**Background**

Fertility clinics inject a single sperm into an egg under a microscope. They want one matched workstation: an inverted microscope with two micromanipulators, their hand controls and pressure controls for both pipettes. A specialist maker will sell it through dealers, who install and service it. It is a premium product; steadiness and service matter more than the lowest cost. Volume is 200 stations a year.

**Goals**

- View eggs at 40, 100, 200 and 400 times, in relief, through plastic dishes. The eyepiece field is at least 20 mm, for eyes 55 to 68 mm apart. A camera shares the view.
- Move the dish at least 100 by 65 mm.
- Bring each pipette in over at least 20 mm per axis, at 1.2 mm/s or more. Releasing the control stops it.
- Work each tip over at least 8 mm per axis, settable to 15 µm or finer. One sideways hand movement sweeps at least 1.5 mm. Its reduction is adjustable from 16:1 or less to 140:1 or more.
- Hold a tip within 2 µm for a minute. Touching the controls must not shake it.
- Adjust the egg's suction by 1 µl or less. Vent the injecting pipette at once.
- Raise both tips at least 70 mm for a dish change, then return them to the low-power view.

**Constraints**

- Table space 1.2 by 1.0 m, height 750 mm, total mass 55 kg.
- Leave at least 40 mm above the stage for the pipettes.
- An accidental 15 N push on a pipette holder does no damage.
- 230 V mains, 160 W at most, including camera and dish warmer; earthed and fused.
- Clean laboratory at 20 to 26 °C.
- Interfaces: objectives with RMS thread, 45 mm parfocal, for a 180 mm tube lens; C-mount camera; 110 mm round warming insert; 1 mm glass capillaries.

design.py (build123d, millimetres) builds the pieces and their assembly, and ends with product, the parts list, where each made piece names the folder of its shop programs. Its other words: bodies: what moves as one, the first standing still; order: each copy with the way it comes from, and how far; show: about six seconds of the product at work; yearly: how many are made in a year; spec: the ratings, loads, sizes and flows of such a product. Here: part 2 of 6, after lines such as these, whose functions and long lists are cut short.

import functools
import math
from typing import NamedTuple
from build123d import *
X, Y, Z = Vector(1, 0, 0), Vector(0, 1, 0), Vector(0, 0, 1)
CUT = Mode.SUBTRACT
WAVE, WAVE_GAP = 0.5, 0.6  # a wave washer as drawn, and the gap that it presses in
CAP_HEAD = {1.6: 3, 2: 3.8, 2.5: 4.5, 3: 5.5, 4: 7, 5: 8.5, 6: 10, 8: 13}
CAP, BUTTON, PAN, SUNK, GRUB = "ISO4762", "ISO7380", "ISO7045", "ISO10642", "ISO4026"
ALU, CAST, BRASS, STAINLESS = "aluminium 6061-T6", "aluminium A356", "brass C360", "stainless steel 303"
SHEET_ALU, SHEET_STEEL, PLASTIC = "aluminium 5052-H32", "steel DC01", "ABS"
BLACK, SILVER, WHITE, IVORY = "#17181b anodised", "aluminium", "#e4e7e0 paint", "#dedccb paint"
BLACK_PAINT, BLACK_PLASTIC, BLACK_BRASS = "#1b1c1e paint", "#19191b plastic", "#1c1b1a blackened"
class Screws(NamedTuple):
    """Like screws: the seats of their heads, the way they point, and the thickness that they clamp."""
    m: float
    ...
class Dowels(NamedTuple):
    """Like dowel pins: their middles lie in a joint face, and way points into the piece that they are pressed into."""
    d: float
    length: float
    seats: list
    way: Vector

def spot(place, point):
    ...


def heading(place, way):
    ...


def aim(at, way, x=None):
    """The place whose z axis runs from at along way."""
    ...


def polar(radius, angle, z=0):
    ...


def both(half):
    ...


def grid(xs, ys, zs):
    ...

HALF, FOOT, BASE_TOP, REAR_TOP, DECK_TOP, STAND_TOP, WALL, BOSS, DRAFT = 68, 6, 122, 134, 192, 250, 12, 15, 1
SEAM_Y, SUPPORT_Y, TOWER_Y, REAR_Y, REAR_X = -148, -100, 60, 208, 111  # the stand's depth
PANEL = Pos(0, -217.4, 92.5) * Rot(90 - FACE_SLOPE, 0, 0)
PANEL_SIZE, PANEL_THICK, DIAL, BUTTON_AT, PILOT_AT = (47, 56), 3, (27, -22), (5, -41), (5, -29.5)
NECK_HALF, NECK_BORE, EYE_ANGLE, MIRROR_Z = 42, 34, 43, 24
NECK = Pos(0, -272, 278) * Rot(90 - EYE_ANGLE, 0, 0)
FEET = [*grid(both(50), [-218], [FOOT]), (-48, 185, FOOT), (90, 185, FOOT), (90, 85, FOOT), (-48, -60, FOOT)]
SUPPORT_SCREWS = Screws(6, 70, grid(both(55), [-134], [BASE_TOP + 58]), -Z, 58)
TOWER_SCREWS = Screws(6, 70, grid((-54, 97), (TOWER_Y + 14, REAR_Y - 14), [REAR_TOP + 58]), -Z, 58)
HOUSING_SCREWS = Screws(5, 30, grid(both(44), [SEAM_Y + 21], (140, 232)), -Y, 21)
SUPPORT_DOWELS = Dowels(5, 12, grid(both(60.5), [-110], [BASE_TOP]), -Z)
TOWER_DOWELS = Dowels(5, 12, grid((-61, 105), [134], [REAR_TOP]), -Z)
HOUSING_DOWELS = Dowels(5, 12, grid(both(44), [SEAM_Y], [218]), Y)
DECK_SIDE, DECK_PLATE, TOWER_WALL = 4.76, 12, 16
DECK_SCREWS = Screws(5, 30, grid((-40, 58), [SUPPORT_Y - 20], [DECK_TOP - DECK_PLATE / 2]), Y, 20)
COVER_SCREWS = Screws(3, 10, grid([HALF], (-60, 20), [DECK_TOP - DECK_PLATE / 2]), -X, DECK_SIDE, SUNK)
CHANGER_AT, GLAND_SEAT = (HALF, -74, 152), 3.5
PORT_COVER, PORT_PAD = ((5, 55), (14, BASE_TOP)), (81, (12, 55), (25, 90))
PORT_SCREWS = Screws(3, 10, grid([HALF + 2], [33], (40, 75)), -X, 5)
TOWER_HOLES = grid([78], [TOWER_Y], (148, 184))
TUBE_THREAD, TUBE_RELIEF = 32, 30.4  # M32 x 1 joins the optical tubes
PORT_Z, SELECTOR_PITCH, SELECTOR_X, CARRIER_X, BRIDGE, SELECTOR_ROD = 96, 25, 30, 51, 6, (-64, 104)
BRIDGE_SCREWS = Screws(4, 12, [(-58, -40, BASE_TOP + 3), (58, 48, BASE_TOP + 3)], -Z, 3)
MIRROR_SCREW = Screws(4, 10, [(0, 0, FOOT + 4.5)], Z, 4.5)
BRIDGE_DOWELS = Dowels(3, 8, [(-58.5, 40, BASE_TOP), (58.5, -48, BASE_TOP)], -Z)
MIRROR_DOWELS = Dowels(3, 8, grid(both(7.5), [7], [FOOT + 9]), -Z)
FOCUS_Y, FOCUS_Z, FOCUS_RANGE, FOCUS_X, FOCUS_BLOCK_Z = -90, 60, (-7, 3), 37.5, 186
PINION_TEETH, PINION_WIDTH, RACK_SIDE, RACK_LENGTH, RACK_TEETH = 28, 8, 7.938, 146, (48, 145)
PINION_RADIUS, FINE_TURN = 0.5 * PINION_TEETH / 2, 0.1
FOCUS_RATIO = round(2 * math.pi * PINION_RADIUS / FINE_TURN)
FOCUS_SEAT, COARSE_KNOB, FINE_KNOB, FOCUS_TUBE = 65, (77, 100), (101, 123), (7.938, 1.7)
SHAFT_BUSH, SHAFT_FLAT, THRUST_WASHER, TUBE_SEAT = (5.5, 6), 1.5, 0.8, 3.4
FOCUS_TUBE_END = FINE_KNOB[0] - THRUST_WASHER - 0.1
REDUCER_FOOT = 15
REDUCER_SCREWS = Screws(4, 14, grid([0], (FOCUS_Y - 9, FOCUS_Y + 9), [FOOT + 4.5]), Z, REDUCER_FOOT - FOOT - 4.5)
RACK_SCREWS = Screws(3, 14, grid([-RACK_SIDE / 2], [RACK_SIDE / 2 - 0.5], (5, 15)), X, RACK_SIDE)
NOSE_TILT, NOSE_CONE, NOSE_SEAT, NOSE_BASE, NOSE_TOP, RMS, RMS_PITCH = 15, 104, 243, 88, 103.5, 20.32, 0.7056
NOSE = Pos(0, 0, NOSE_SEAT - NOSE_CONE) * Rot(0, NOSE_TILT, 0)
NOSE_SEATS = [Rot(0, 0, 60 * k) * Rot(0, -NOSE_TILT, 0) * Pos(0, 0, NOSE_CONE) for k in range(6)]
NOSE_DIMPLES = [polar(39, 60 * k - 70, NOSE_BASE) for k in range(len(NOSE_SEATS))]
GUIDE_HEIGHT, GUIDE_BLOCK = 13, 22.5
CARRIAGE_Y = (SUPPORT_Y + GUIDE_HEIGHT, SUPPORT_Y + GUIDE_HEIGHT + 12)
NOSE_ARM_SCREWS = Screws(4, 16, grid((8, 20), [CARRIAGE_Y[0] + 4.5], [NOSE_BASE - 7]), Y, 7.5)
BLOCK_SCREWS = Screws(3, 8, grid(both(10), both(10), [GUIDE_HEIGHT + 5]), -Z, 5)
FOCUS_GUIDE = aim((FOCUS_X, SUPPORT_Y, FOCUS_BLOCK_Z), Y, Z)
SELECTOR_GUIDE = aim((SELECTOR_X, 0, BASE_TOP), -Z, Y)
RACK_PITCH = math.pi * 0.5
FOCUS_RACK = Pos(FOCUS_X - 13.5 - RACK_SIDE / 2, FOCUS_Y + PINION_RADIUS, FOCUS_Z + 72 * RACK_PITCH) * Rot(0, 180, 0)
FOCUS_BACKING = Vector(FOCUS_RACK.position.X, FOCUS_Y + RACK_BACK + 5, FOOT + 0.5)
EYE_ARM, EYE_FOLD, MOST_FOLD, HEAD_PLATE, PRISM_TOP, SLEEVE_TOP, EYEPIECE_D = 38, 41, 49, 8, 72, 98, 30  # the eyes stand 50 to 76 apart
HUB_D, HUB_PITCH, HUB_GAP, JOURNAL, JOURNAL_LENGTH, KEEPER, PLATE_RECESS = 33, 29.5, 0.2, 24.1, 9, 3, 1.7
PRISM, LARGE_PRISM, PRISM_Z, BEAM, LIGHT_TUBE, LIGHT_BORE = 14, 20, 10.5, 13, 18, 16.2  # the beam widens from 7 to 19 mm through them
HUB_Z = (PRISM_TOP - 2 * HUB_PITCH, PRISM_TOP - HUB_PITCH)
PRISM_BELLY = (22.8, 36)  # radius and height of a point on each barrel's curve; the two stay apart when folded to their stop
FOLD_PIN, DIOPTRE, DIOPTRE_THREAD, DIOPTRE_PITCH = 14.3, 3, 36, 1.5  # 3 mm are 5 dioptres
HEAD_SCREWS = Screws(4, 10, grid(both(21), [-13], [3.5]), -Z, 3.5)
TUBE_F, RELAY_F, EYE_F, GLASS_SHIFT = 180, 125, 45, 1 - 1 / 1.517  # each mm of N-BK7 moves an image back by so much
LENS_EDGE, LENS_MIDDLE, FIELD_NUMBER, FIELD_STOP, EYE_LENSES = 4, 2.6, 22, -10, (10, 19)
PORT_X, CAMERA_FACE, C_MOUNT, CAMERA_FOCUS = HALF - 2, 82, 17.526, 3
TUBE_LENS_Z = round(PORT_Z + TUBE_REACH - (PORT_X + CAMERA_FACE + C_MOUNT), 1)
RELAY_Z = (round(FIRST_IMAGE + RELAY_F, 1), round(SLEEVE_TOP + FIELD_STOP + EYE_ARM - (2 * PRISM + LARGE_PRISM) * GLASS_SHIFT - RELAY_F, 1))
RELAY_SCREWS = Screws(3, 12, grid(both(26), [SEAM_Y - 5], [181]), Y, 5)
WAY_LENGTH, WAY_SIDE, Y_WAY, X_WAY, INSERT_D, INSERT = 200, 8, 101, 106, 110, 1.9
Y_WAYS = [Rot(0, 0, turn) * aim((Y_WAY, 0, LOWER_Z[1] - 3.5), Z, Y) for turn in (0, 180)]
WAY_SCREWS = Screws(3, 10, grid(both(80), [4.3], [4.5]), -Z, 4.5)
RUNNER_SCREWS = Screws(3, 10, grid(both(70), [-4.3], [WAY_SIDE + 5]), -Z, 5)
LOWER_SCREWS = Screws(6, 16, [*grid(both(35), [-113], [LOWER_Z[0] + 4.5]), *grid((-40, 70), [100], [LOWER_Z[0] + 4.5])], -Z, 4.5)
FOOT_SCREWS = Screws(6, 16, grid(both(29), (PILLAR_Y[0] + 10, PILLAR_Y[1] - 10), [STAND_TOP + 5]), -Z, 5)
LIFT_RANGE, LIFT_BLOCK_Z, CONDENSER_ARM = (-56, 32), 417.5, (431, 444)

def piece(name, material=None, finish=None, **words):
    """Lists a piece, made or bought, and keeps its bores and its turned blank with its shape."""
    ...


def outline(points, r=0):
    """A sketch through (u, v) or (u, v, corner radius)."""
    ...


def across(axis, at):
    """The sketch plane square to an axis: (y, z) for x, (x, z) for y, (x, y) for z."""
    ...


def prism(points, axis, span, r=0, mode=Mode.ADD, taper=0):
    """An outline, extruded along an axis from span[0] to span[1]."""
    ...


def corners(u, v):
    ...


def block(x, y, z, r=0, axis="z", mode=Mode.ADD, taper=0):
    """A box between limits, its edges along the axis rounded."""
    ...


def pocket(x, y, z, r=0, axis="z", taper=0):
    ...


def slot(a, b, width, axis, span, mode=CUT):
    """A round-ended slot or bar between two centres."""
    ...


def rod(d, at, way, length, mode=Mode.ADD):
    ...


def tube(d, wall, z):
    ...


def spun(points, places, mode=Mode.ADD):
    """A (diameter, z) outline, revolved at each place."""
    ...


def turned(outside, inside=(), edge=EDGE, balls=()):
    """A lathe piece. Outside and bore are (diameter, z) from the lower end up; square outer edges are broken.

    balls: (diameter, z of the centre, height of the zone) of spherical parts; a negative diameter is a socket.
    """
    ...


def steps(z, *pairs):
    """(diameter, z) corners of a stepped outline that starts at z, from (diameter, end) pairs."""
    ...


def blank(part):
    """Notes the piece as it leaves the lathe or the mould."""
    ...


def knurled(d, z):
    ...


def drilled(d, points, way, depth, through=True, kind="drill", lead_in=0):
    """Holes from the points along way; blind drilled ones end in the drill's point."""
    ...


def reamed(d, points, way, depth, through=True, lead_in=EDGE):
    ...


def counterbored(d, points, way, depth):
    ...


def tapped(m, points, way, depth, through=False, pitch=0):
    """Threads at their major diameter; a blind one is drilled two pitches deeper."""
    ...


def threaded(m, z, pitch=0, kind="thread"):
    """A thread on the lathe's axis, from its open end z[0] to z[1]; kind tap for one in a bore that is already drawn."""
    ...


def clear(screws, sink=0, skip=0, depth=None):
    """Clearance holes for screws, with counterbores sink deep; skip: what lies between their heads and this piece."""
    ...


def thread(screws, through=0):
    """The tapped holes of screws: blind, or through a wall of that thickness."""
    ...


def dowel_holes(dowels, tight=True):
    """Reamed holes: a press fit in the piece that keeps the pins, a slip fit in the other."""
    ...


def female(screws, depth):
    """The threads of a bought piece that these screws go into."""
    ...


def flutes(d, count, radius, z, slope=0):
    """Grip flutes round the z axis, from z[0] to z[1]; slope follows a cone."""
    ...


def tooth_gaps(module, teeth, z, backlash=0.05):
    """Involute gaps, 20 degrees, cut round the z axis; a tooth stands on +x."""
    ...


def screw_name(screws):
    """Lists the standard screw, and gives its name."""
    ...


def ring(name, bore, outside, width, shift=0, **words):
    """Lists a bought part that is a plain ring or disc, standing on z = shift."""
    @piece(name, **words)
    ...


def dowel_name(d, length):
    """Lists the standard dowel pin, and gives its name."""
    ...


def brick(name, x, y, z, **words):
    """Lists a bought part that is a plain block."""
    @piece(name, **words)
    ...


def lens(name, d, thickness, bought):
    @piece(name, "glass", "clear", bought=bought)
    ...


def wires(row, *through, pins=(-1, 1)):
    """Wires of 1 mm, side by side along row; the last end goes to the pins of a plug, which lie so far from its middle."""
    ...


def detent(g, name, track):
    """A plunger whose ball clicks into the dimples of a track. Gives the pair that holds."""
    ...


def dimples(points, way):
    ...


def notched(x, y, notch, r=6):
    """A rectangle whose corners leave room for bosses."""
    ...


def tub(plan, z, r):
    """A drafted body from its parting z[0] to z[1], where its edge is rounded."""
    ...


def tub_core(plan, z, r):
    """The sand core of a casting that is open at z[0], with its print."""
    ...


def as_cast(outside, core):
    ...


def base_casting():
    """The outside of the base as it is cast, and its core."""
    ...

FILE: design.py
@piece("Base", CAST, WHITE)
def make_base():
    with BuildPart() as part:
        as_cast(*base_casting())
        pocket(both(200), both(300), (REAR_TOP, 200))
        pocket(both(200), (-300, TOWER_Y), (BASE_TOP, 200))
        for screws in (SUPPORT_SCREWS, TOWER_SCREWS, BRIDGE_SCREWS):
            thread(screws)
        counterbored(44, [(0, 0, FOOT + 12)], -Z, 3)
        for dowels in (SUPPORT_DOWELS, TOWER_DOWELS, BRIDGE_DOWELS, MIRROR_DOWELS):
            dowel_holes(dowels)
        reamed(9.98, [FOCUS_BACKING - Z * 0.5], Z, 11)
        counterbored(40, [(0, FOCUS_Y, FOOT + 12)], -Z, FOOT + 12 - REDUCER_FOOT)
        for screws in (MIRROR_SCREW, REDUCER_SCREWS):
            clear(screws, 4.5)
        counterbored(26, [(x, y, FOOT - 1) for x, y, _ in FEET[2:]], Z, 3)
        for side in both(1):
            counterbored(50, [(side * HALF, FOCUS_Y, FOCUS_Z)], -X * side, HALF - FOCUS_SEAT)  # a raised pad here would lock in the sand
        (front, rear), (low, top) = PORT_COVER
        pocket((FOCUS_SEAT, HALF + 1), (front - 0.3, rear + 0.3), (low - 0.3, top + 20), 10, "x")
        thread(PORT_SCREWS)
        reamed(16, [(FOCUS_SEAT, FOCUS_Y, FOCUS_Z)], -X, 2 * FOCUS_SEAT)
        counterbored(46, [(-HALF, 0, PORT_Z)], X, HALF - PORT_X)
        tapped(TUBE_THREAD, [(-PORT_X, 0, PORT_Z)], X, 13.5, True, 1)
        y, z = SELECTOR_ROD
        slot((y - SELECTOR_PITCH, z), (y + SELECTOR_PITCH, z), 7.6, "x", (HALF - WALL - 4, HALF))
        tapped(4, [(HALF, 0, z)], -X, WALL + 3, True)  # selector's detent
        counterbored(20, [(-30, REAR_Y, 40)], -Y, GLAND_SEAT)
        tapped(12, [(-30, REAR_Y - GLAND_SEAT, 40)], -Y, WALL - 1, True, 1.5)  # gland of the panel's lead
        drilled(8, [(-30, SEAM_Y, 40)], Y, WALL + 3)
    return part.part


@piece("Port cover", ALU, WHITE)
def make_port_cover():
    """Shuts the place of the right side port."""
    (front, rear), (low, top) = PORT_COVER
    with BuildPart() as part:
        prism([(front, low, 10), (rear, low, 10), (rear, top), (front, top)], "x", (FOCUS_SEAT, HALF))
        block((HALF, PORT_PAD[0]), *PORT_PAD[1:], 5, "x")
        slot((front + 9, top - 6), (front + 31, top - 6), 4.5, "x", (HALF - 1.5, HALF))
        clear(PORT_SCREWS, PORT_PAD[0] - PORT_SCREWS.seats[0][0])
    return part.part


def tower_casting():
    return (tub(outline(corners((-HALF, REAR_X), (TOWER_Y, REAR_Y)), 9), (REAR_TOP - 2, STAND_TOP + 2), 1.5),
            tub_core(notched((TOWER_WALL - HALF, REAR_X - TOWER_WALL), (TOWER_Y + TOWER_WALL, REAR_Y - TOWER_WALL), BOSS - 3, 5), (REAR_TOP - 2, STAND_TOP - 14), 3))


@piece("Tower", CAST, BLACK_PAINT)
def make_tower():
    with BuildPart() as part:
        as_cast(*tower_casting())
        for z in ((0, REAR_TOP), (STAND_TOP, 300)):
            pocket(both(200), both(300), z)
        clear(TOWER_SCREWS, STAND_TOP - TOWER_SCREWS.seats[0][2])
        dowel_holes(TOWER_DOWELS, False)
        tapped(4, TOWER_HOLES, Y, 8)  # for deck modules
        thread(LOWER_SCREWS._replace(seats=LOWER_SCREWS.seats[2:]), 14)
        thread(FOOT_SCREWS._replace(seats=FOOT_SCREWS.seats[::2]), 14)
        thread(FOOT_SCREWS._replace(seats=FOOT_SCREWS.seats[1::2]))
    return part.part


def rail_screws(travel, count):
    """The screws of an MGN12 rail, 25 apart, and two beside it whose heads stop the block."""
    stop = GUIDE_BLOCK + CAP_HEAD[5] / 2
    return (Screws(3, 8, [(sum(travel) / 2 + 25 * (k - (count - 1) / 2), 0, 3.5) for k in range(count)], -Z, 3.5),
            Screws(5, 6, grid((travel[0] - stop, travel[1] + stop), [10.5], [0]), -Z))


RAILS = {"Focus": rail_screws(FOCUS_RANGE, 3), "Selector": rail_screws(both(SELECTOR_PITCH), 4), "Lift": rail_screws(LIFT_RANGE, 6)}
GUIDE = "linear ball guide MGN12H"
for use, (fixing, _) in RAILS.items():
    @piece(use + " rail", finish="steel", bought=GUIDE)
    def make_rail(fixing=fixing):
        with BuildPart() as part:
            prism([(-6, 0), (6, 0), (6, 4.5), (5, 5.5), (6, 6.5), (6, 8), (-6, 8), (-6, 6.5), (-5, 5.5), (-6, 4.5)], "x", (fixing.seats[0][0] - 10, fixing.seats[-1][0] + 10))
            clear(fixing, 8 - fixing.grip)
        return part.part


@piece("Guide block", finish="steel", bought=GUIDE, grams=54, threads=female(BLOCK_SCREWS, 4))
def make_guide_block():
    with BuildPart() as part:
        block(both(GUIDE_BLOCK), both(13.5), (3, GUIDE_HEIGHT))
        prism([(-6.05, 3), (6.05, 3), (6.05, 4.5), (5.05, 5.5), (6.05, 6.5), (6.05, 8.3), (-6.05, 8.3), (-6.05, 6.5), (-5.05, 5.5), (-6.05, 4.5)], "x", both(GUIDE_BLOCK), mode=CUT)
        thread(BLOCK_SCREWS)
    return part.part


def guide(g, use, moves):
    """Screws a ball guide down; gives its block and its stops."""
    carriage = g.unit(use + " rail", "Guide block", moves, Z, travel=20)[1]
    fixing, stops = RAILS[use]
    for seat in fixing.seats:  # the block is slid off a hole that it covers
        g.screw(fixing._replace(seats=[seat]))
        if abs(seat[0]) < GUIDE_BLOCK + 4:
            g.order[-1]["aside"] = {carriage: g.way(X * (seat[0] - math.copysign(GUIDE_BLOCK + 4, seat[0])))}
    return carriage, g.screw(stops)


@piece("Front support", ALU, BLACK_PAINT)  # carries the stage and the focus guide; its window and screws
def make_front_support():
    with BuildPart() as part:
        block(both(HALF), (SEAM_Y, SUPPORT_Y), (BASE_TOP, STAND_TOP))
        pocket(both(22), (SEAM_Y, SUPPORT_Y), (BASE_TOP - 10, 198), 8, "y")  # light path
        clear(SUPPORT_SCREWS, STAND_TOP - SUPPORT_SCREWS.seats[0][2])
        clear(HOUSING_SCREWS, SUPPORT_Y - HOUSING_SCREWS.seats[0][1])
        clear(DECK_SCREWS, DECK_SCREWS.seats[0][1] - SEAM_Y)
        dowel_holes(SUPPORT_DOWELS, False)
        dowel_holes(HOUSING_DOWELS)
        thread(LOWER_SCREWS._replace(seats=LOWER_SCREWS.seats[:2]))
        thread(RELAY_SCREWS)
        for screws in RAILS["Focus"]:
            thread(screws.on(FOCUS_GUIDE))
    return part.part


ring("Hole plug", 0, CAP_HEAD[6] + 0.9, 4, -4, bought="flush rubber plug for 10.5 mm bores", material="rubber EPDM", finish="black rubber")


@piece("Deck plate", ALU, BLACK)  # roof of the deck
def make_deck_plate():
    side, z = HALF - DECK_SIDE, (DECK_TOP - DECK_PLATE, DECK_TOP)
    with BuildPart() as part:
        block(both(side), (SUPPORT_Y, TOWER_Y), z)
        pocket((12, 53), (SUPPORT_Y - 10, -70), z, 5)  # focus carriage
        drilled(40, [(0, 0, DECK_TOP)], -Z, DECK_PLATE, kind="flat")
        thread(DECK_SCREWS)
        thread(COVER_SCREWS)
        thread(COVER_SCREWS.on(OTHER_SIDE))
    return part.part


OTHER_SIDE = Pos(0, SUPPORT_Y + TOWER_Y, 0) * Rot(0, 0, 180)


@piece("Deck cover", SHEET_ALU, BLACK_PAINT)
def make_deck_cover():
    with BuildPart() as part:
        block((HALF - DECK_SIDE, HALF), (SUPPORT_Y + 0.3, TOWER_Y - 0.3), (BASE_TOP + 0.3, DECK_TOP), 1, "x")
        clear(COVER_SCREWS)
        tapped(4, [CHANGER_AT], -X, DECK_SIDE + 0.5, True)
    return part.part


@piece("Front panel", PLASTIC, "#34363a plastic")
def make_front_panel():
    with BuildPart() as part:
        block(both(PANEL_SIZE[0]), both(PANEL_SIZE[1]), (-PANEL_THICK, 0), 5)
        for y in (7, 28):  # pockets for the cards that name objectives and filters
            pocket(both(40), (y, y + 15), (-1, 0), 1)
        pocket(both(40), (47, 47.8), (-0.6, 0))
        for (x, y), d in ((DIAL, 7.3), (BUTTON_AT, 12.2), (PILOT_AT, 4)):
            rod(d, (x, y, 0), -Z, PANEL_THICK, CUT)
    return part.part


POT = "potentiometer 10k, 16 mm, M7 bush, 6 mm knurled shaft"


@piece("Potentiometer", finish="steel", bought=POT, grams=7, threads=[{"male": True, "d": 7, "pitch": 0.75, "from": (0, 0, 0), "to": (0, 0, 6)}])
def make_potentiometer():
    with BuildPart() as part:
        turned(steps(-9, (16, 0), (7, 6)))
        block(both(6), (7, 13), (-3, -1.5))
    return part.part


ring("Potentiometer shaft", 0, 6, 8, bought=POT, finish="steel")
ring("Potentiometer nut", 7, 10, 2, bought="panel nut M7 x 0.75", finish="zinc steel", threads=[{"male": False, "d": 7, "pitch": 0.75, "from": (0, 0, 0), "to": (0, 0, 2)}])


def dial(d, height, seat, hollow):
    """A knob that grips a knurled 6 mm shaft between the heights seat. hollow: its inside, from there to the rim."""
    with BuildPart() as part:
        spun([(d, 0), (d - 2, height, 0.8), (0, height), (0, seat[1]), (5.9, seat[1]), (5.9, seat[0]), *hollow], [Location()])
        flutes(2, 16, d / 2 + 0.2, (1.5, height + 1), -math.degrees(math.atan(1 / height)))
        pocket(both(0.5), (d / 5, d / 2), (height - 0.5, height))
    return part.part


@piece("Light dial", PLASTIC, BLACK_PLASTIC)
def make_light_dial():
    return dial(28, 12.5, (5.5, 10.7), [(10.4, 5.5), (10.8, 10.3, 0.8), (21.2, 10.3, 0.8), (22.6, 0)])


@piece("Speed knob", PLASTIC, BLACK_PLASTIC)
def make_speed_knob():
    return dial(16, 14, (6.5, 11.7), [(11.2, 6.5, 0.4), (11.8, 0)])


def potentiometer(g, name, knob, wall):
    """A potentiometer behind a wall whose face is z = 0, with its knob. Gives the end of its lead."""
    shaft = g.unit("Potentiometer", "Potentiometer shaft", name, -Z, Pos(0, 0, -wall), Pos(0, 0, 6), 16)[1]
    g.put("Potentiometer nut", travel=14)
    g.fix(knob, shaft, "press", Z, Pos(0, 0, 0.5 + max(0, 2 - wall)), name, 16)
    g.joint(name, "hinge", name, (0, 0, 0), Z, both(135))
    return g.end((0, 13, -wall - 2.2), Y)


def barbed(d, length, wall):
    """The (diameter, z) outline of a panel part's body, whose barb catches behind a wall."""
    return [(d, -length), (d, -wall - 3), (d + 0.8, -wall - 0.05), (d, -wall - 0.05), (d, 0)]


@piece("Light button", finish="#2a2c30 plastic", bought="push switch 12 mm, snap-in, with lamp, 24 V 0.1 A")
def make_light_button():
    with BuildPart() as part:
        turned([*barbed(12.1, 16, PANEL_THICK), *steps(0, (14, 1), (10, 2.5))])
    return part.part


@piece("Pilot lamp", finish="blue plastic", bought="panel LED 4 mm, snap-in, blue, with resistor, 12 V 10 mA")
def make_pilot_lamp():
    with BuildPart() as part:
        turned([*barbed(3.9, 10, PANEL_THICK), (5, 0), (4.6, 0.6), (3, 0.6), (2, 1.5)])
    return part.part


@piece("Cable gland", bought="GLAND M12")
def make_cable_gland():
    with BuildPart() as part:
        turned([*steps(-8, (12, 0), (12, 5.5), (16.7, 17)), (12, 22)], steps(-8, (7, 22)), 0)
        with BuildSketch():
            RegularPolygon(7.5, 6, major_radius=False)
            Circle(3.5, mode=CUT)
        extrude(amount=3.5)
    return part.part


@piece("Stand foot", "rubber NBR", "black rubber", bought="self-adhesive rubber foot 25 x 8")
def make_stand_foot():
    with BuildPart() as part:
        turned([(22, -FOOT), (25, 2)])
    return part.part


# ---------------------------------------------------------------- Light path

MIRROR_TILT = (90 - EYE_ANGLE) / 2
MIRROR = Pos(0, 0, MIRROR_Z) * Rot(MIRROR_TILT, 0, 0)
brick("Mirror", both(11), both(11), (-2, 0), bought="front-surface mirror 22 x 22 x 2", material="glass", finish="chrome")
brick("Image mirror", both(14), both(14), (-2, 0), bought="front-surface mirror 28 x 28 x 2", material="glass", finish="chrome")
# All three places of the selector put the same depth of glass in the beam, so the focus stays
SELECTOR_GLASS = {"Plain cube": "glass cube 25 mm, N-BK7, coated", "Splitter cube": "beam splitter cube 25 mm, N-BK7, 50:50", "Port prism": "cube-mounted turning prism 25 mm, N-BK7, silvered"}
for cube, sold_as in SELECTOR_GLASS.items():
    brick(cube, *[both(SELECTOR_PITCH / 2)] * 3, bought=sold_as, material="glass", finish="clear")
for use, size, focal in (("Tube lens", 28, TUBE_F), ("First relay lens", 36, RELAY_F), ("Second relay lens", 24, RELAY_F), ("Field lens", 28, EYE_F), ("Eye lens", 30, EYE_F), ("Lamp lens", 28, 250)):
    lens(use, size - 0.05, LENS_EDGE, f"achromat {size} mm, f {focal}, coated")


@piece("Mirror seat", ALU, BLACK)  # sends the image up the neck
def make_mirror_seat():
    low, high = (spot(MIRROR, (0, y, -2)) for y in both(14))
    with BuildPart() as part:
        prism([(low.Y, FOOT + 9), (high.Y, FOOT + 9), (high.Y, high.Z), (low.Y, low.Z)], "x", both(14))
        thread(MIRROR_SCREW, 8)
        dowel_holes(MIRROR_DOWELS, False)
    return part.part


@piece("Relay bracket", ALU, BLACK)  # holds the first relay lens square to the beam, before the support's window
def make_relay_bracket():
    seat, (_, face, z) = RELAY_Z[0] - LENS_MIDDLE, RELAY_SCREWS.seats[0]
    plate = [spot(NECK, (0, y, s)) for y, s in corners(both(21), (seat - 3, seat + 6))]
    with BuildPart() as part:
        prism([(p.Y, p.Z) for p in plate], "x", both(21.5))
        block(both(30), (face, SEAM_Y), (z - 3.4, z + 3.4))
        counterbored(36, [spot(NECK, Z * (seat + 6))], heading(NECK, -Z), 6)
        drilled(33, [spot(NECK, Z * seat)], heading(NECK, -Z), 3, kind="flat")
        clear(RELAY_SCREWS)
    return part.part


RELAY_SEAT, TUBE_LENS_SEAT, BRIDGE_TOP, CELL_D = RELAY_Z[1] + LENS_MIDDLE, TUBE_LENS_Z - LENS_MIDDLE, BASE_TOP + BRIDGE + 2, 31


@piece("Relay tube", ALU, BLACK)  # holds the second relay lens in the neck; its flange centres the binocular
def make_relay_tube():
    low, top = RELAY_SEAT - 8, PLATE_RECESS - 0.2
    with BuildPart() as part:
        turned(steps(low, (26, -4), (NECK_BORE - 0.05, top)), steps(low, (24, RELAY_SEAT), (21, top)))
    return part.part


@piece("Lens cell", ALU, BLACK)  # hangs the tube lens in the bridge
def make_lens_cell():
    low, top = TUBE_LENS_SEAT - 2, BRIDGE_TOP + 2
    with BuildPart() as part:
        turned(steps(low, (CELL_D - 0.05, BRIDGE_TOP), (CELL_D + 4, top)), steps(low, (26, TUBE_LENS_SEAT), (28, top)))
    return part.part


@piece("Selector bridge", ALU, BLACK)  # carries the tube lens and the selector's guide
def make_selector_bridge():
    side = HALF - DECK_SIDE - 0.3
    with BuildPart() as part:
        block(both(side), both(57), (BASE_TOP, BRIDGE_TOP), 3)
        drilled(CELL_D, [Z * BRIDGE_TOP], -Z, BRIDGE_TOP - BASE_TOP, kind="flat")
        clear(BRIDGE_SCREWS, BRIDGE - 1)
        dowel_holes(BRIDGE_DOWELS, False)
        for screws in RAILS["Selector"]:
            thread(screws.on(SELECTOR_GUIDE), BRIDGE + 2)
    return part.part


@piece("Prism carrier", ALU, BLACK)  # slides three cubes across the beam
def make_prism_carrier():
    top, y, half, face = BASE_TOP - GUIDE_HEIGHT, SELECTOR_ROD[0], 1.5 * SELECTOR_PITCH, SELECTOR_PITCH / 2
    with BuildPart() as part:
        prism([(face, -half), (37, -half, 4), (37, y - 6), (CARRIER_X, y - 6), (CARRIER_X, half, 3), (face, half)], "z", (top - 10, top))
        block((face, face + 4), both(half), (PORT_Z - 10, top))
        clear(BLOCK_SCREWS.on(SELECTOR_GUIDE), 5)
        tapped(4, [(CARRIER_X, *SELECTOR_ROD)], -X, 9)
        dimples(grid([CARRIER_X], (-SELECTOR_PITCH, 0, SELECTOR_PITCH), SELECTOR_ROD[1:]), -X)
    return part.part


@piece("Selector rod", STAINLESS, "stainless steel")  # from the carrier to its knob
def make_selector_rod():
    with BuildPart() as part:
        turned(steps(-8, (4, -1.5), (3, 0), (6.9, HALF - CARRIER_X + 1)))
        threaded(4, (-8, -1.5))
        tapped(4, [(0, 0, HALF - CARRIER_X + 1)], -Z, 8)
    return part.part


@piece("Lever knob", finish=BLACK_PLASTIC, bought="knurled thumb screw M4 x 4, plastic head 15", threads=[{"male": True, "d": 4, "pitch": 0.7, "from": (0, 0, 0), "to": (0, 0, -4)}])
def make_lever_knob():
    with BuildPart() as part:
        turned(steps(-4, (4, 0), (10, 3), (15, 15)), edge=0.5)
        flutes(2, 12, 7.9, (3, 15))
    return part.part


CAMERA_SLEEVE, CAMERA_SCREW = (28, 42), Screws(4, 8, [(0, 21, 53)], -Y, kind=GRUB)


@piece("Camera adapter", ALU, BLACK)  # it has no lens: the sensor lies in the tube lens's image
def make_camera_adapter():
    d, start = CAMERA_SLEEVE
    with BuildPart() as part:
        turned(steps(-8, (TUBE_THREAD, -2), (TUBE_RELIEF, 0), (45, 6), (50, 26), (42, 62)), steps(-8, (24, start - CAMERA_FOCUS - 1), (d, 62)), 0.5)
        threaded(TUBE_THREAD, (-8, -2), 1)
        thread(CAMERA_SCREW, 7.3)
    return part.part


@piece("Camera sleeve", ALU, BLACK)
def make_camera_sleeve():
    """Slid until the camera is sharp with the eyepieces, and clamped by the screw in its groove, which also keeps it from falling out."""
    (d, start), z, groove = CAMERA_SLEEVE, CAMERA_SCREW.seats[0][2], CAMERA_FOCUS + CAMERA_SCREW.m / 2
    with BuildPart() as part:
        turned(steps(start, (d - 0.04, z - groove), (d - 2, z + groove), (d - 0.04, CAMERA_FACE - 6), (30, CAMERA_FACE), (24, CAMERA_FACE + 1.5), (25.4, CAMERA_FACE + 5)),
               steps(start, (20, CAMERA_FACE + 5)), 0.2)
        threaded(25.4, (CAMERA_FACE + 5, CAMERA_FACE + 1.5), 0.794)  # C-mount, 1 inch x 32
    return part.part


CAMERA = "colour video camera, C-mount, 12 V 3 W"


@piece("Camera front", finish=BLACK_PLASTIC, bought=CAMERA, grams=90, threads=[{"male": False, "d": 25.4, "pitch": 0.794, "from": (0, 0, 0), "to": (0, 0, 6)}])
def make_camera_front():
    with BuildPart() as part:
        block(both(29), both(29), (0, 20), 11)
        chamfer(part.edges().group_by(Axis.Z)[0], 4)
        rod(25.4, (0, 0, 0), Z, C_MOUNT, CUT)
    return part.part


@piece("Camera body", finish="#e9e6d8 plastic", bought=CAMERA, grams=230)
def make_camera_body():
    with BuildPart() as part:
        block(both(29), both(29), (20, 82), 11)
        fillet(part.edges().group_by(Axis.Z)[-1], 4)
        block(both(9), (28, 30), (26, 51), 2, "y")
        rod(6.35, (0, 30, 44), -Y, 7, CUT)  # tripod socket
        rod(4, (0, 30, 32), -Y, 2, CUT)
        rod(10, (-4, 8, 82), Z, 16)  # video plug
        block((6, 20), (6, 16), (82, 91))  # supply terminal
    return part.part


# ---------------------------------------------------------------- Focus and nosepiece

@piece("Focus bush", BRASS, BLACK_BRASS)
def make_focus_bush():
    seat = COARSE_KNOB[0] - WAVE_GAP
    with BuildPart() as part:
        turned(steps(FOCUS_SEAT - 9, (16.03, FOCUS_SEAT), (48, HALF), (55, seat), (47.8, seat + 2)), steps(FOCUS_SEAT - 9, (8, seat), (43, seat + 2)), 0.5)
        knurled(55, (HALF, seat))
    return part.part


@piece("Focus tube", ALU, SILVER)  # joins a coarse knob to the reducer
def make_focus_tube():
    """The knob's screw stands in a seat, which takes the torque and the wave spring's thrust. The fine shaft runs in a bush at its end, clear of the drawn bore."""
    with BuildPart() as part:
        add(tube(*FOCUS_TUBE, (3, FOCUS_TUBE_END)))
        counterbored(3.1, [(FOCUS_TUBE[0] / 2, 0, COARSE_KNOB[0] + COARSE_KNOB_SCREW.seats[0][2])], -X, FOCUS_TUBE[0] / 2 - TUBE_SEAT)
        reamed(SHAFT_BUSH[0], [Z * FOCUS_TUBE_END], -Z, SHAFT_BUSH[1] + 0.5, False, 0)
    return part.part


def plain_bush(name, shaft, outside, length):
    """Lists a polymer sleeve bearing, as it is when pressed in."""
    ring(name, shaft + 0.03, outside + 0.05, length, bought=f"polymer plain bush {shaft:g} x {outside:g} x {length:g}", material="acetal (POM)", finish="#3a3b3d plastic")


def d_section(d, flat):
    """A round with a flat that looks along +x."""
    with BuildSketch() as sketch:
        Circle(d / 2)
        with Locations((flat + d / 2, 0)):
            Rectangle(d, d, mode=CUT)
    return sketch.face()


plain_bush("Shaft bush", 4, *SHAFT_BUSH)
ring("Thrust washer", 4.3, 9, THRUST_WASHER, bought="NYLON M4")


@piece("Fine shaft", "stainless steel 304", "steel", bought="ground D-profile shaft 4 h6 x 238, 3.5 over the flat")  # slides through the reducer; the knobs' screws bear on its flat
def make_fine_shaft():
    with BuildPart() as part:
        extrude(d_section(4, SHAFT_FLAT), 2 * FINE_KNOB[1] - 8, Z)
    return part.part


PINION_SCREW = Screws(3, 3, [(7, 0, PINION_WIDTH + 3)], -X, kind=GRUB)


@piece("Pinion", BRASS, "brass")  # module 0.5, for focus and condenser
def make_pinion():
    with BuildPart() as part:
        turned(steps(0, (0.5 * (PINION_TEETH + 2), PINION_WIDTH), (12.6, PINION_WIDTH + 6)), steps(0, (8, PINION_WIDTH + 6)), 0.2)
        tooth_gaps(0.5, PINION_TEETH, (0, PINION_WIDTH))
        tapped(3, [(6.3, 0, PINION_WIDTH + 3)], -X, 3, True)
    return part.part

RACK_GAPS = range(math.ceil(RACK_TEETH[0] / RACK_PITCH), int(RACK_TEETH[1] / RACK_PITCH))


@piece("Rack", BRASS, BLACK_BRASS)
def make_rack():
    """Its pitch line is the z axis, its teeth point to -y, and a gap lies at every whole pitch."""
    flank, half = math.tan(math.radians(20)), RACK_PITCH / 4 + 0.025
    gap = outline([(-0.6, -half - 0.6 * flank), (0.625, -half + 0.625 * flank), (0.625, half - 0.625 * flank), (-0.6, half + 0.6 * flank)])
    with BuildPart() as part:
        block(both(RACK_SIDE / 2), (-0.5, RACK_SIDE - 0.5), (0, RACK_LENGTH))
        cutter = Solid.extrude(across("x", -5) * gap, X * 10)
        add([Pos(0, 0, k * RACK_PITCH) * cutter for k in RACK_GAPS], mode=CUT)
        clear(RACK_SCREWS)
    return part.part


REDUCER = f"coaxial planetary reducer 1:{FOCUS_RATIO} with slip clutch, hollow output, input with a 4 mm D bore"


@piece("Focus reducer", finish="steel", bought=REDUCER, grams=150, threads=female(REDUCER_SCREWS.on(Pos(0, -FOCUS_Y, -FOCUS_Z)), 10))
def make_focus_reducer():
    with BuildPart() as part:
        rod(36, (-11, 0, 0), X, 22)
        block(both(11), both(14), (REDUCER_FOOT - FOCUS_Z, 0))
        rod(16.1, (-11, 0, 0), X, 22, CUT)
        thread(REDUCER_SCREWS.on(Pos(0, -FOCUS_Y, -FOCUS_Z)))
    return part.part


ring("Reducer output", 8, 16, 22, bought=REDUCER, finish="steel")


@piece("Reducer input", finish="steel", bought=REDUCER)
def make_reducer_input():
    with BuildPart() as part:
        rod(7.9, (0, 0, 0), Z, 5)
        extrude(d_section(4.03, SHAFT_FLAT + 0.015), 5, Z, mode=CUT)
    return part.part


COARSE_HUB, FINE_HUB = 15.3, 11.2
COARSE_KNOB_SCREW = Screws(3, 6, [(TUBE_SEAT + 6, 0, 12)], -X, kind=GRUB)
FINE_KNOB_SCREW = Screws(3, 4, [(SHAFT_FLAT + 4, 0, 8)], -X, kind=GRUB)


def hub_screw(screw, hub, skirt):
    """The seat of a set screw's brass insert in a knob's hub, and their way in through the skirt."""
    z = screw.seats[0][2]
    drilled(4.5, [(skirt / 2, 0, z)], -X, 5)
    drilled(4, [(hub / 2, 0, z)], -X, 4.7)


ring("Thread insert", 3, 4, 3, shift=-3, bought="INSERT M3x3")


def set_knob(g, name, screw, hub):
    """Puts a moulded knob with its insert and set screw."""
    knob = g.put(name)
    g.fix("Thread insert", knob, "press", X, aim((hub / 2 - 0.2, 0, screw.seats[0][2]), X), travel=26)
    g.screw(screw, sunk=22)
    return knob


@piece("Coarse knob", PLASTIC, BLACK_PLASTIC)
def make_coarse_knob():
    length = COARSE_KNOB[1] - COARSE_KNOB[0]
    with BuildPart() as part:
        spun([(57, 0), (55, length, 1.5), (7.1, length), (7.6, 0), (15, 0), (15.4, length - 3, 1.5), (48, length - 3, 1.5), (50, 0)], [Location()])
        flutes(7, 18, 30.4, (2, length + 1), -2.5)
        blank(part)
        reamed(8, [(0, 0, 0)], Z, length)
        hub_screw(COARSE_KNOB_SCREW, COARSE_HUB, 56)
    return part.part


@piece("Fine knob", PLASTIC, BLACK_PLASTIC)
def make_fine_knob():
    length = FINE_KNOB[1] - FINE_KNOB[0]
    with BuildPart() as part:
        spun([(39, 0), (37, length, 1.2), (0, length), (0, length - 2.5), (3, length - 2.5), (3.6, 0), (11, 0), (11.4, length - 2.5, 1.2), (31.6, length - 2.5, 1.2), (33.4, 0)], [Location()])
        flutes(2, 36, 19.9, (4, length + 1), -2.6)
        blank(part)
        drilled(4.1, [(0, 0, 0)], Z, length - 3, False)
        hub_screw(FINE_KNOB_SCREW, FINE_HUB, 38.4)
    return part.part


@piece("Focus carriage", ALU, BLACK)
def make_focus_carriage():
    with BuildPart() as part:
        block((FOCUS_X - 13.5, FOCUS_X + 13.5), CARRIAGE_Y, (153, 226))
        clear(BLOCK_SCREWS.on(FOCUS_GUIDE), 7)
        clear(NOSE_ARM_SCREWS.on(NOSE), 4.5)
        thread(RACK_SCREWS.on(FOCUS_RACK_FIXING))
    return part.part


FOCUS_RACK_FIXING = FOCUS_RACK * Pos(0, RACK_SIDE - 1, 0) * Rot(0, 0, 180)


@piece("Nosepiece arm", ALU, BLACK)
def make_nosepiece_arm():
    with BuildPart() as part:
        prism([(3, CARRIAGE_Y[1]), (25, CARRIAGE_Y[1]), (25, 14, 6), (-8, 14, 6), (-8, -20, 6), (3, -40, 20)], "z", (NOSE_BASE - 14, NOSE_BASE))
        tapped(6, [(0, 0, NOSE_BASE)], -Z, 14, True)
        tapped(4, NOSE_DIMPLES[:1], -Z, 14, True)
        thread(NOSE_ARM_SCREWS)
    return part.part


@piece("Nosepiece", BRASS, "chrome")  # six places, under the stage
def make_nosepiece():
    slope, seat = math.radians(NOSE_TILT), NOSE_CONE / math.cos(math.radians(NOSE_TILT))
    with BuildPart() as part:
        turned([(88, NOSE_BASE), (88, seat - 44 * math.tan(slope) + 1), (2 * (seat + 1 - NOSE_TOP) / math.tan(slope), NOSE_TOP)], steps(NOSE_BASE, (8.05, NOSE_TOP)))
        knurled(88, (NOSE_BASE, NOSE_BASE + 7))
        for place in NOSE_SEATS:
            counterbored(24.5, [spot(place, (0, 0, 3))], heading(place, -Z), 3)
            tapped(RMS, [place.position], heading(place, -Z), 17, True, RMS_PITCH)  # RMS objective thread
        dimples(NOSE_DIMPLES, Z)
    return part.part


@piece("Nosepiece pivot", STAINLESS, "stainless steel")  # its wave spring keeps the turret down on the arm
def make_nosepiece_pivot():
    head = NOSE_TOP + WAVE_GAP
    with BuildPart() as part:
        turned(steps(NOSE_BASE - 10, (6, NOSE_BASE - 2), (4.4, NOSE_BASE), (8, head), (17, head + 5)))
        threaded(6, (NOSE_BASE - 10, NOSE_BASE - 2))
        knurled(17, (head, head + 5))
    return part.part


# Name, power and aperture, length from the shoulder, and place in the nosepiece; all are 45 mm parfocal, for a tube lens of 180 mm
OBJECTIVES = (("Objective 4x", "4x / 0.10 with relief modulator", 27, 4), ("Objective 10x", "10x / 0.25 with relief modulator", 35, 5),
              ("Objective", "20x / 0.40 with relief modulator", 37, 0), ("Objective 40x", "40x / 0.60 with relief modulator", 39, 1))
for objective, power, length, _ in OBJECTIVES:
    @piece(objective, BRASS, "chrome", bought=f"long working distance objective {power}, RMS thread",
           threads=[{"male": True, "d": RMS, "pitch": RMS_PITCH, "from": (0, 0, -5), "to": (0, 0, 0)}])
    def make_objective(length=length):
        with BuildPart() as part:
            turned([*steps(-5, (RMS, 0), (24, 8), (23, length - 8)), (15, length)], steps(-5, (14, length - 4), (9, length)))
        return part.part


# ---------------------------------------------------------------- Binocular

# A Siedentopf head. Each half turns on the beam's axis with its own hub and prisms, so that these stay in line at every eye distance.
# The right half's splitter sends half of the light along its arm; the left half's prism, above it, sends the rest along the other arm.
ARM_ANGLES = (EYE_FOLD, 180 - EYE_FOLD)
FOLDS = ((-EYE_FOLD, MOST_FOLD - EYE_FOLD), (2 * (EYE_FOLD - MOST_FOLD), 2 * EYE_FOLD))  # the left half's is counted from the right one
STOP_ANGLE = -90  # of a hub's stop pin, from its arm


def keeper_screws(top, turn):
    """Two screws in a socket's wall, whose tips run in the groove of the hub above."""
    return [Screws(3, 5, [polar(JOURNAL / 2 + 3.6, angle - turn, top - KEEPER)], -polar(1, angle - turn), kind=GRUB) for angle in (0, 180)]


def hub_socket(top, turn, pin, fold):
    """The keepers' threads, and the arc whose ends stop the pin of the hub above."""
    for screw in keeper_screws(top, turn):
        tapped(3, [Vector(screw.seats[0]) - screw.way * (HUB_D / 2 - JOURNAL / 2 - 3.6)], screw.way, (HUB_D - JOURNAL) / 2 + 0.3, True)
    with BuildSketch(Plane.XY.offset(top)) as way:
        with BuildLine():
            arc = CenterArc((0, 0), FOLD_PIN, pin + fold[0] + 1, fold[1] - fold[0] - 2)
        SlotArc(arc, 2.5)
    extrude(way.sketch, 2.4, -Z, mode=CUT)


@piece("Binocular plate", ALU, BLACK)
def make_binocular_plate():
    top = HUB_Z[0]
    with BuildPart() as part:
        prism([(-24, -19), (24, -19), (35, -2), (35, 28), (-35, 28), (-35, -2)], "z", (0, HEAD_PLATE), 5)
        rod(HUB_D, Z * HEAD_PLATE, Z, top - HEAD_PLATE)
        rod(JOURNAL, Z * top, -Z, JOURNAL_LENGTH + WAVE_GAP, CUT)
        rod(NECK_BORE, (0, 0, 0), Z, PLATE_RECESS, CUT)
        drilled(17, [Z * (top - JOURNAL_LENGTH - WAVE_GAP)], -Z, top - JOURNAL_LENGTH - WAVE_GAP - PLATE_RECESS)
        hub_socket(top, 0, ARM_ANGLES[0] + STOP_ANGLE, FOLDS[0])
        clear(HEAD_SCREWS, HEAD_PLATE - 3.5)
    return part.part


HUB_STOP = Dowels(2, 4, [polar(FOLD_PIN, STOP_ANGLE, HUB_GAP)], Z)


def prism_room(size):
    """The bore that centres a cube by its corners."""
    return round(size * math.sqrt(2) + 0.35, 1)


@piece("Binocular hub", ALU, BLACK_PAINT)
def make_binocular_hub():
    """Its journal turns in the socket below; its own socket takes the next hub or the cap. x runs along its arm."""
    journal, floor = JOURNAL - 0.04, PRISM_Z - PRISM / 2
    with BuildPart() as part:
        turned(steps(-JOURNAL_LENGTH, (journal, -KEEPER - 1.53), (journal - 3.2, 1.7 - KEEPER), (journal, HUB_GAP), (HUB_D, HUB_PITCH)),
               steps(-JOURNAL_LENGTH, (BEAM, floor), (prism_room(PRISM), HUB_PITCH - JOURNAL_LENGTH - WAVE_GAP), (JOURNAL, HUB_PITCH)))
        reamed(LIGHT_TUBE, [(HUB_D / 2, 0, PRISM_Z)], -X, HUB_D / 2 - PRISM / 2 + 2.5, False, 0)
        hub_socket(HUB_PITCH, ARM_ANGLES[0], ARM_ANGLES[1] - ARM_ANGLES[0] + STOP_ANGLE, FOLDS[1])
        reamed(HUB_STOP.d, HUB_STOP.seats, Z, HUB_STOP.length / 2 + 1, False, 0)  # the pin is m6
    return part.part


@piece("Hub cap", ALU, BLACK_PAINT)
def make_hub_cap():
    with BuildPart() as part:
        turned(steps(-JOURNAL_LENGTH + 1, (JOURNAL - 0.06, 0), (HUB_D, 1.5), (25, 3)), edge=0.5)
    return part.part


@piece("Light tube", BRASS, BLACK_BRASS)  # joins hub and housing; the hub's prism is set square against its end
def make_light_tube():
    end = EYE_ARM - LARGE_PRISM / 2
    with BuildPart() as part:
        turned(steps(PRISM / 2, (LIGHT_TUBE + 0.04, end)), steps(PRISM / 2, (LIGHT_BORE, end)), 0.2)
    return part.part


SLEEVE_SEAT, SLEEVE_END, SLEEVE_SPIGOT = PRISM_TOP - 8, 15, 30


def prism_housing(z, size):
    """A barrel for a prism of that size, whose middle lies at z."""
    foot, floor, low, seat, room = HEAD_PLATE + 0.5, z - size / 2, SLEEVE_SEAT - 0.5, SLEEVE_SPIGOT / 2, prism_room(size) / 2
    with BuildPart() as part:
        with BuildSketch(Plane.XZ):
            with BuildLine():
                ThreePointArc((14, foot), PRISM_BELLY, (24, PRISM_TOP - 3))
                Polyline((24, PRISM_TOP - 3), (21, PRISM_TOP), (seat, PRISM_TOP), (seat, low), (room, low), (room, floor), (0, floor), (0, foot), (14, foot))
            make_face()
        revolve(axis=Axis.Z)
        blank(part)
        rod(HUB_D + 0.5, (-EYE_ARM, 0, 0), Z, 90, CUT)  # hugs the hub
        reamed(LIGHT_TUBE, [(-24, 0, z)], X, 24 - LARGE_PRISM / 2 + 2, False, 0)
    return part.part


@piece("Prism housing", ALU, BLACK_PAINT)
def make_prism_housing():
    return prism_housing(HUB_Z[0] + PRISM_Z, PRISM)


@piece("Left prism housing", ALU, BLACK_PAINT)
def make_left_prism_housing():
    return prism_housing(HUB_Z[1] + PRISM_Z, LARGE_PRISM)


brick("Head splitter", *[both(PRISM / 2)] * 3, bought=f"beam splitter cube {PRISM} mm, N-BK7, 50:50", material="glass", finish="clear")  # set to reflect z into x
for cube, size in (("Eye prism", PRISM), ("Large eye prism", LARGE_PRISM)):  # each turns z into x, or x into z
    brick(cube, *[both(size / 2)] * 3, bought=f"cube-mounted turning prism {size} mm, N-BK7, silvered", material="glass", finish="clear")
ring("Glass rod", 0, 20, LARGE_PRISM, bought=f"plane glass rod 20 x {LARGE_PRISM}, N-BK7, coated", material="glass", finish="clear")  # gives the right eye as much glass as the left


@piece("Eyepiece sleeve", ALU, BLACK)
def make_eyepiece_sleeve():
    with BuildPart() as part:
        turned(steps(SLEEVE_SEAT - PRISM_TOP, (SLEEVE_SPIGOT - 0.05, 0), (38, 2), (DIOPTRE_THREAD - 2.2, 4.5), (DIOPTRE_THREAD, SLEEVE_END)), steps(SLEEVE_SEAT - PRISM_TOP, (24, 2), (EYEPIECE_D + 0.4, SLEEVE_END)))
        threaded(DIOPTRE_THREAD, (SLEEVE_END, 4.5), DIOPTRE_PITCH)
    return part.part


@piece("Dioptre ring", ALU, BLACK)
def make_dioptre_ring():
    """Screws the eyepiece in and out."""
    low, top = 2 + DIOPTRE, SLEEVE_TOP - PRISM_TOP
    with BuildPart() as part:
        turned(steps(low, (41, 15), (39, top)), steps(low, (DIOPTRE_THREAD, top - 3), (EYEPIECE_D, top)), 0.5)
        threaded(DIOPTRE_THREAD, (low, top - 6), DIOPTRE_PITCH, "tap")
        knurled(41, (low, 15))
        flutes(1.3, 20, 39 / 2 + 0.35, (top - 3, top))  # its scale
    return part.part


@piece("Eyepiece", ALU, BLACK)
def make_eyepiece():
    """A 30 mm sleeve, the field stop, and the seats of two lenses whose curved sides face each other."""
    with BuildPart() as part:
        turned(steps(-20, (EYEPIECE_D - 0.04, 0), (39, 20), (36, 26)),
               steps(-20, (24, FIELD_STOP - 0.5), (FIELD_NUMBER, FIELD_STOP + 0.5), (26.6, EYE_LENSES[0] - LENS_MIDDLE), (28, EYE_LENSES[1] + LENS_MIDDLE - LENS_EDGE - 0.32), (30, 26)), 0.5)
    return part.part


@piece("Eyecup", "rubber EPDM", "black rubber", bought="rubber eyecup for 36 mm eyepieces")
def make_eyecup():
    with BuildPart() as part:
        turned([(39, 20), (40, 30)], [(35, 20), (35, 26), (29, 26), (31, 27.5), (35, 28.5), (36, 30)], 0.6)
    return part.part


def binocular(bench):
    g = bench.aside(NECK)
    below, on = g.put("Binocular plate"), "frame"
    halves = zip(("right", "left"), ARM_ANGLES, HUB_Z, FOLDS, ("Prism housing", "Left prism housing"), ("Head splitter", "Eye prism"), (0, ARM_ANGLES[0]))
    for side, angle, z, fold, shell, divider, turn in halves:
        half, dioptre, beam = side + " eye fold", side + " dioptre", z + PRISM_Z
        spring = g.put("Wave spring 18", Z, Pos(0, 0, z - JOURNAL_LENGTH - WAVE_GAP), on)  # it holds 250 N mm; a half's weight asks 60
        w = g.aside(Rot(0, 0, angle), half)
        hub = w.put("Binocular hub", Z, Pos(0, 0, z))
        pin = w.at(Pos(0, 0, z)).dowel(HUB_STOP, hub, 12)[0]
        tube = w.fix("Light tube", hub, "press", X, aim(Z * beam, X))
        housing = w.fix(shell, tube, "press", X, Pos(EYE_ARM, 0, 0))
        w.fix(divider, hub, "glue", Z, Pos(0, 0, beam))
        w.fix("Eye prism" if side == "right" else "Large eye prism", housing, "glue", Z, Pos(EYE_ARM, 0, beam))
        if side == "right":
            w.fix("Glass rod", housing, "glue", Z, Pos(EYE_ARM, 0, beam + PRISM / 2))
        top = w.at(Pos(EYE_ARM, 0, PRISM_TOP))
        top.fix("Eyepiece sleeve", housing, "glue")
        holder = top.put("Dioptre ring", body=dioptre)
        top.joint(dioptre, "screw", dioptre, (0, 0, 0), Z, (-360 * DIOPTRE / DIOPTRE_PITCH, 360 * (SLEEVE_END - 2 - DIOPTRE + 0.5) / DIOPTRE_PITCH), pitch=DIOPTRE_PITCH, comes_out=True)
        eye = w.aside(Pos(EYE_ARM, 0, SLEEVE_TOP), dioptre)
        barrel = eye.put("Eyepiece")
        eye.fix("Field lens", barrel, "glue", Z, Pos(0, 0, EYE_LENSES[0] - LENS_MIDDLE))
        eye.fix("Eye lens", barrel, "glue", Z, aim(Z * (EYE_LENSES[1] + LENS_MIDDLE), -Z))
        eye.fix("Eyecup", barrel, "press")
        w.fit(eye, side + " eyepiece", Z)
        w.join(barrel, holder, "rests")
        g.fit(w, side + " half", Z, 130)
        for screw in keeper_screws(z, turn):
            g.at(Rot(0, 0, turn), on).screw(screw, sunk=1)
        g.joint(half, "hinge", half, Z * z, Z, fold, on, holds_by=[spring, hub])
        g.stops(half, fold, (pin, below))
        below, on = hub, half
    g.fix("Hub cap", below, "glue", Z, Pos(0, 0, PRISM_TOP), on)
    bench.at(NECK).fit(g, "binocular", Z)
    bench.at(NECK).screw(HEAD_SCREWS)


def focus(g):
    """Knobs, shafts and reducer in the base. Gives the pinion."""
    axis = g.at(aim((0, FOCUS_Y, FOCUS_Z), X, Y))
    middle = Pos(0, FOCUS_Y, FOCUS_Z)
    parts = [g.copy("Focus reducer", middle), axis.copy("Reducer output", Pos(0, 0, -11), "coarse knobs"), axis.copy("Reducer input", Pos(0, 0, -2.5), "fine knobs")]
    g.step(parts, Z, 130)
    g.screw(REDUCER_SCREWS)
    sides = [axis.at(Rot(turn, 0, 0)) for turn in (0, 180)]
    wheel = axis.at(Pos(0, 0, FOCUS_RACK.position.X - PINION_WIDTH / 2) * Rot(0, 0, 90), "coarse knobs")
    pinion = wheel.put("Pinion", X, travel=130)
    for hand, side in zip(("right", "left"), sides):
        side.fix("Focus bush", "Base-1", "press")
        t = side.aside(body="coarse knobs")
        tube = t.put("Focus tube")
        t.fix("Shaft bush", tube, "press", Z, Pos(0, 0, FOCUS_TUBE_END - SHAFT_BUSH[1]), travel=8)
        side.fit(t, hand + " focus tube", Z, 110)
        side.join(tube, parts[1], "glue")
        washer = side.put("Wave spring 48", Z, Pos(0, 0, COARSE_KNOB[0] - WAVE_GAP))  # the two hold 260 N mm; the nosepiece asks 74
        coarse = set_knob(side.at(Pos(0, 0, COARSE_KNOB[0]), "coarse knobs"), "Coarse knob", COARSE_KNOB_SCREW, COARSE_HUB)
    wheel.screw(PINION_SCREW)
    axis.put("Fine shaft", Z, Pos(0, 0, 4 - FINE_KNOB[1]), "fine knobs", 250)
    for side in sides:
        side.put("Thrust washer", Z, Pos(0, 0, FINE_KNOB[0] - THRUST_WASHER), "fine knobs", 25)
        set_knob(side.at(Pos(0, 0, FINE_KNOB[0]), "fine knobs"), "Fine knob", FINE_KNOB_SCREW, FINE_HUB)
    axis.joint("coarse focus", "hinge", "coarse knobs", (0, 0, 0), Z, [math.degrees(v / PINION_RADIUS) for v in FOCUS_RANGE], holds_by=[washer, coarse])
    axis.joint("fine focus", "hinge", "fine knobs", (0, 0, 0), Z)
    # The fine knobs drive the coarse ones; when the coarse ones are turned, the clutch slips and the fine ones stand
    g.couple("fine focus", "coarse focus", parts[:0:-1], ratio=FOCUS_RATIO, unit=True)
    return pinion


def nosepiece(g, pinion):
    """The front support with the focus guide, carriage and nosepiece."""
    s = g.aside()
    support = s.put("Front support")
    s.dowel(HOUSING_DOWELS, support)
    r = s.aside()
    r.at(NECK).fix("First relay lens", r.put("Relay bracket"), "glue", Z, Pos(0, 0, RELAY_Z[0] - LENS_MIDDLE))
    s.fit(r, "relay bracket", -Y)
    s.screw(RELAY_SCREWS)
    carriage, ends = guide(s.at(FOCUS_GUIDE), "Focus", "focus carriage")
    c = s.aside(body="focus carriage")
    c.put("Focus carriage")
    n = c.at(NOSE)
    n.put("Nosepiece arm", Y)
    n.screw(NOSE_ARM_SCREWS)
    rack = c.put("Rack", -X, FOCUS_RACK)
    c.at(FOCUS_RACK_FIXING).screw(RACK_SCREWS)
    turret = n.put("Nosepiece", body="nosepiece")
    n.put("Wave spring 8", Z, Pos(0, 0, NOSE_TOP))
    n.put("Nosepiece pivot")
    click = detent(n.at(Pos(NOSE_DIMPLES[0])), "nosepiece detent", turret)
    for name, _, _, k in OBJECTIVES:
        n.at(NOSE_SEATS[k], "nosepiece").put(name)
    s.fit(c, "nosepiece group", Y)
    s.at(FOCUS_GUIDE, "focus carriage").screw(BLOCK_SCREWS)
    s.put("Deck plate", Y, travel=170)
    s.screw(DECK_SCREWS)
    g.fit(s, "support group", Z, 150)
    g.screw(SUPPORT_SCREWS)
    for x, y, _ in SUPPORT_SCREWS.seats:
        g.fix("Hole plug", support, "press", Z, Pos(x, y, STAND_TOP), travel=8)
    g.joint("focus", "slide", "focus carriage", FOCUS_GUIDE.position, Z, FOCUS_RANGE)
    g.stops("focus", FOCUS_RANGE, *[(carriage, end) for end in ends])
    g.couple("focus", "coarse focus", (rack, pinion), ratio=math.radians(PINION_RADIUS))
    n.joint("nosepiece", "hinge", "nosepiece", (0, 0, NOSE_BASE), Z, holds_by=click)


def stand(g):
    base = g.put("Base")
    for dowels in (MIRROR_DOWELS, BRIDGE_DOWELS, SUPPORT_DOWELS, TOWER_DOWELS):
        g.dowel(dowels, base, 130)
    g.fix(dowel_name(10, 60), base, "press", -Z, Pos(FOCUS_BACKING), travel=65)
    seat = g.put("Mirror seat", travel=130)
    g.screw(MIRROR_SCREW)
    g.fix("Image mirror", seat, "glue", Z, MIRROR, travel=130)
    pinion = focus(g)
    s = g.aside()
    bridge = s.put("Selector bridge")
    s.fix("Tube lens", s.fix("Lens cell", bridge, "glue"), "glue", Z, Pos(0, 0, TUBE_LENS_SEAT))
    carriage, ends = guide(s.at(SELECTOR_GUIDE), "Selector", "selector")
    carrier = s.put("Prism carrier", -Z, body="selector")
    s.at(SELECTOR_GUIDE, "selector").screw(BLOCK_SCREWS)
    for place, cube in enumerate(SELECTOR_GLASS, -1):  # all to the eyes, half and half, all to the camera
        s.fix(cube, carrier, "glue", -X, Pos(0, place * SELECTOR_PITCH, PORT_Z), "selector")
    g.fit(s, "selector group", Z)
    g.screw(BRIDGE_SCREWS)
    g.put("Selector rod", X, aim((CARRIER_X, *SELECTOR_ROD), X), "selector")
    g.put("Lever knob", X, aim((HALF + 1, *SELECTOR_ROD), X), "selector")
    click = detent(g.at(aim((CARRIER_X, 0, SELECTOR_ROD[1]), -X)), "selector detent", carrier)
    g.joint("light path", "slide", "selector", SELECTOR_GUIDE.position, Y, both(SELECTOR_PITCH), holds_by=click)
    g.stops("light path", both(SELECTOR_PITCH), *[(carriage, end) for end in ends])
    nosepiece(g, pinion)
    f = g.aside()
    housing = f.put("Front housing")
    p = f.aside(PANEL)
    panel = p.put("Front panel")
    lead = potentiometer(p.at(Pos(*DIAL)), "light dial", "Light dial", PANEL_THICK)
    p.fix("Light button", panel, "snap", Z, Pos(*BUTTON_AT))
    p.fix("Pilot lamp", panel, "snap", Z, Pos(*PILOT_AT))
    f.at(PANEL).fit(p, "panel", Z)
    f.join(panel, housing, "glue")  # on adhesive tape, which peels off to reach dial and button
    r = f.aside(NECK)
    tube = r.put("Relay tube")
    r.fix("Second relay lens", tube, "glue", -Z, aim(Z * RELAY_SEAT, -Z))
    f.at(NECK).fit(r, "relay", Z, 70)
    f.join(tube, housing, "glue")
    g.fit(f, "front group", -Y)
    for seat in HOUSING_SCREWS.seats:  # through the open sides
        g.step([g.copy(screw_name(HOUSING_SCREWS), aim(seat, Y))], None, path=[g.way(Y * 59), g.way(X * 2 * seat[0])])
    g.put("Tower", travel=130)
    g.screw(TOWER_SCREWS)
    g.put("Port cover", X)
    g.screw(PORT_SCREWS, sunk=11)
    for place in (Location(), OTHER_SIDE):
        g.at(place).put("Deck cover", X)
        g.at(place).screw(COVER_SCREWS)
        g.at(place).put("Lever knob", X, aim(CHANGER_AT, X))
    for k, at in enumerate(FEET):
        g.fix("Stand foot", housing if k < 2 else base, "glue", -Z, Pos(at))
    port = g.at(aim((-PORT_X, 0, PORT_Z), -X, -Z))
    port.put("Camera adapter")
    sleeve = port.put("Camera sleeve", body="camera")
    clamp = port.screw(CAMERA_SCREW)[0]
    camera = port.at(Pos(0, 0, CAMERA_FACE), "camera")
    camera.step([camera.copy("Camera front"), camera.copy("Camera body")], Z)
    port.joint("camera focus", "slide", "camera", Z * CAMERA_SLEEVE[1], Z, both(CAMERA_FOCUS), holds_by=[clamp, sleeve])
    port.stops("camera focus", both(CAMERA_FOCUS), (sleeve, clamp))
    g.put("Cable gland", Y, aim((-30, REAR_Y - GLAND_SEAT, 40), Y), travel=12)
    binocular(g)
    wires(p.way(X), p.end((*BUTTON_AT, -16), -Z), p.end((BUTTON_AT[0] + 10, -20, -24)), lead)
    wires(p.way(X), p.end((*PILOT_AT, -10), -Z), p.end((PILOT_AT[0] + 6, -14, -18)), lead)
    return [lead, g.end((-10, -180, 62)), g.end((-30, SEAM_Y - 8, 40), Y), g.end((-30, SEAM_Y + 16, 40), Y), g.end((-30, 40, 26), Y), g.end((-30, REAR_Y - 16, 40), Y), g.end((-30, REAR_Y + 22, 40), Y)]


# ---------------------------------------------------------------- Stage

WAY = "crossed roller way 8 x 16 x 200"


@piece("Fixed way", finish="steel", bought=WAY, grams=95)
def make_fixed_way():
    with BuildPart() as part:
        prism([(0.3, 0), (WAY_SIDE, 0), (WAY_SIDE, WAY_SIDE), (0.3, WAY_SIDE), (0.3, 5.8), (-1.5, 4), (0.3, 2.2)], "x", both(WAY_LENGTH / 2))
        clear(WAY_SCREWS, WAY_SIDE - 4.5)
    return part.part


@piece("Running way", finish="steel", bought=WAY, grams=85, threads=female(RUNNER_SCREWS, WAY_SIDE))
def make_running_way():
    with BuildPart() as part:
        prism([(-0.3, 0), (-0.3, 2.75), (-1.55, 4), (-0.3, 5.25), (-0.3, WAY_SIDE), (-WAY_SIDE, WAY_SIDE), (-WAY_SIDE, 0)], "x", both(WAY_LENGTH / 2))
        thread(RUNNER_SCREWS, WAY_SIDE)
    return part.part


def way_beds(places):
    """The grooves under a pair of ways: a seat for the fixed one, room for the running one."""
    for place in places:
        add(place * Solid.make_box(400, 17, 9, Plane((-200, -9, 0))), mode=CUT)
        add(place * Solid.make_box(400, 9, 9, Plane((-200, -9, -0.5))), mode=CUT)
        thread(WAY_SCREWS.on(place), 7.5 if places is Y_WAYS else 8.5)
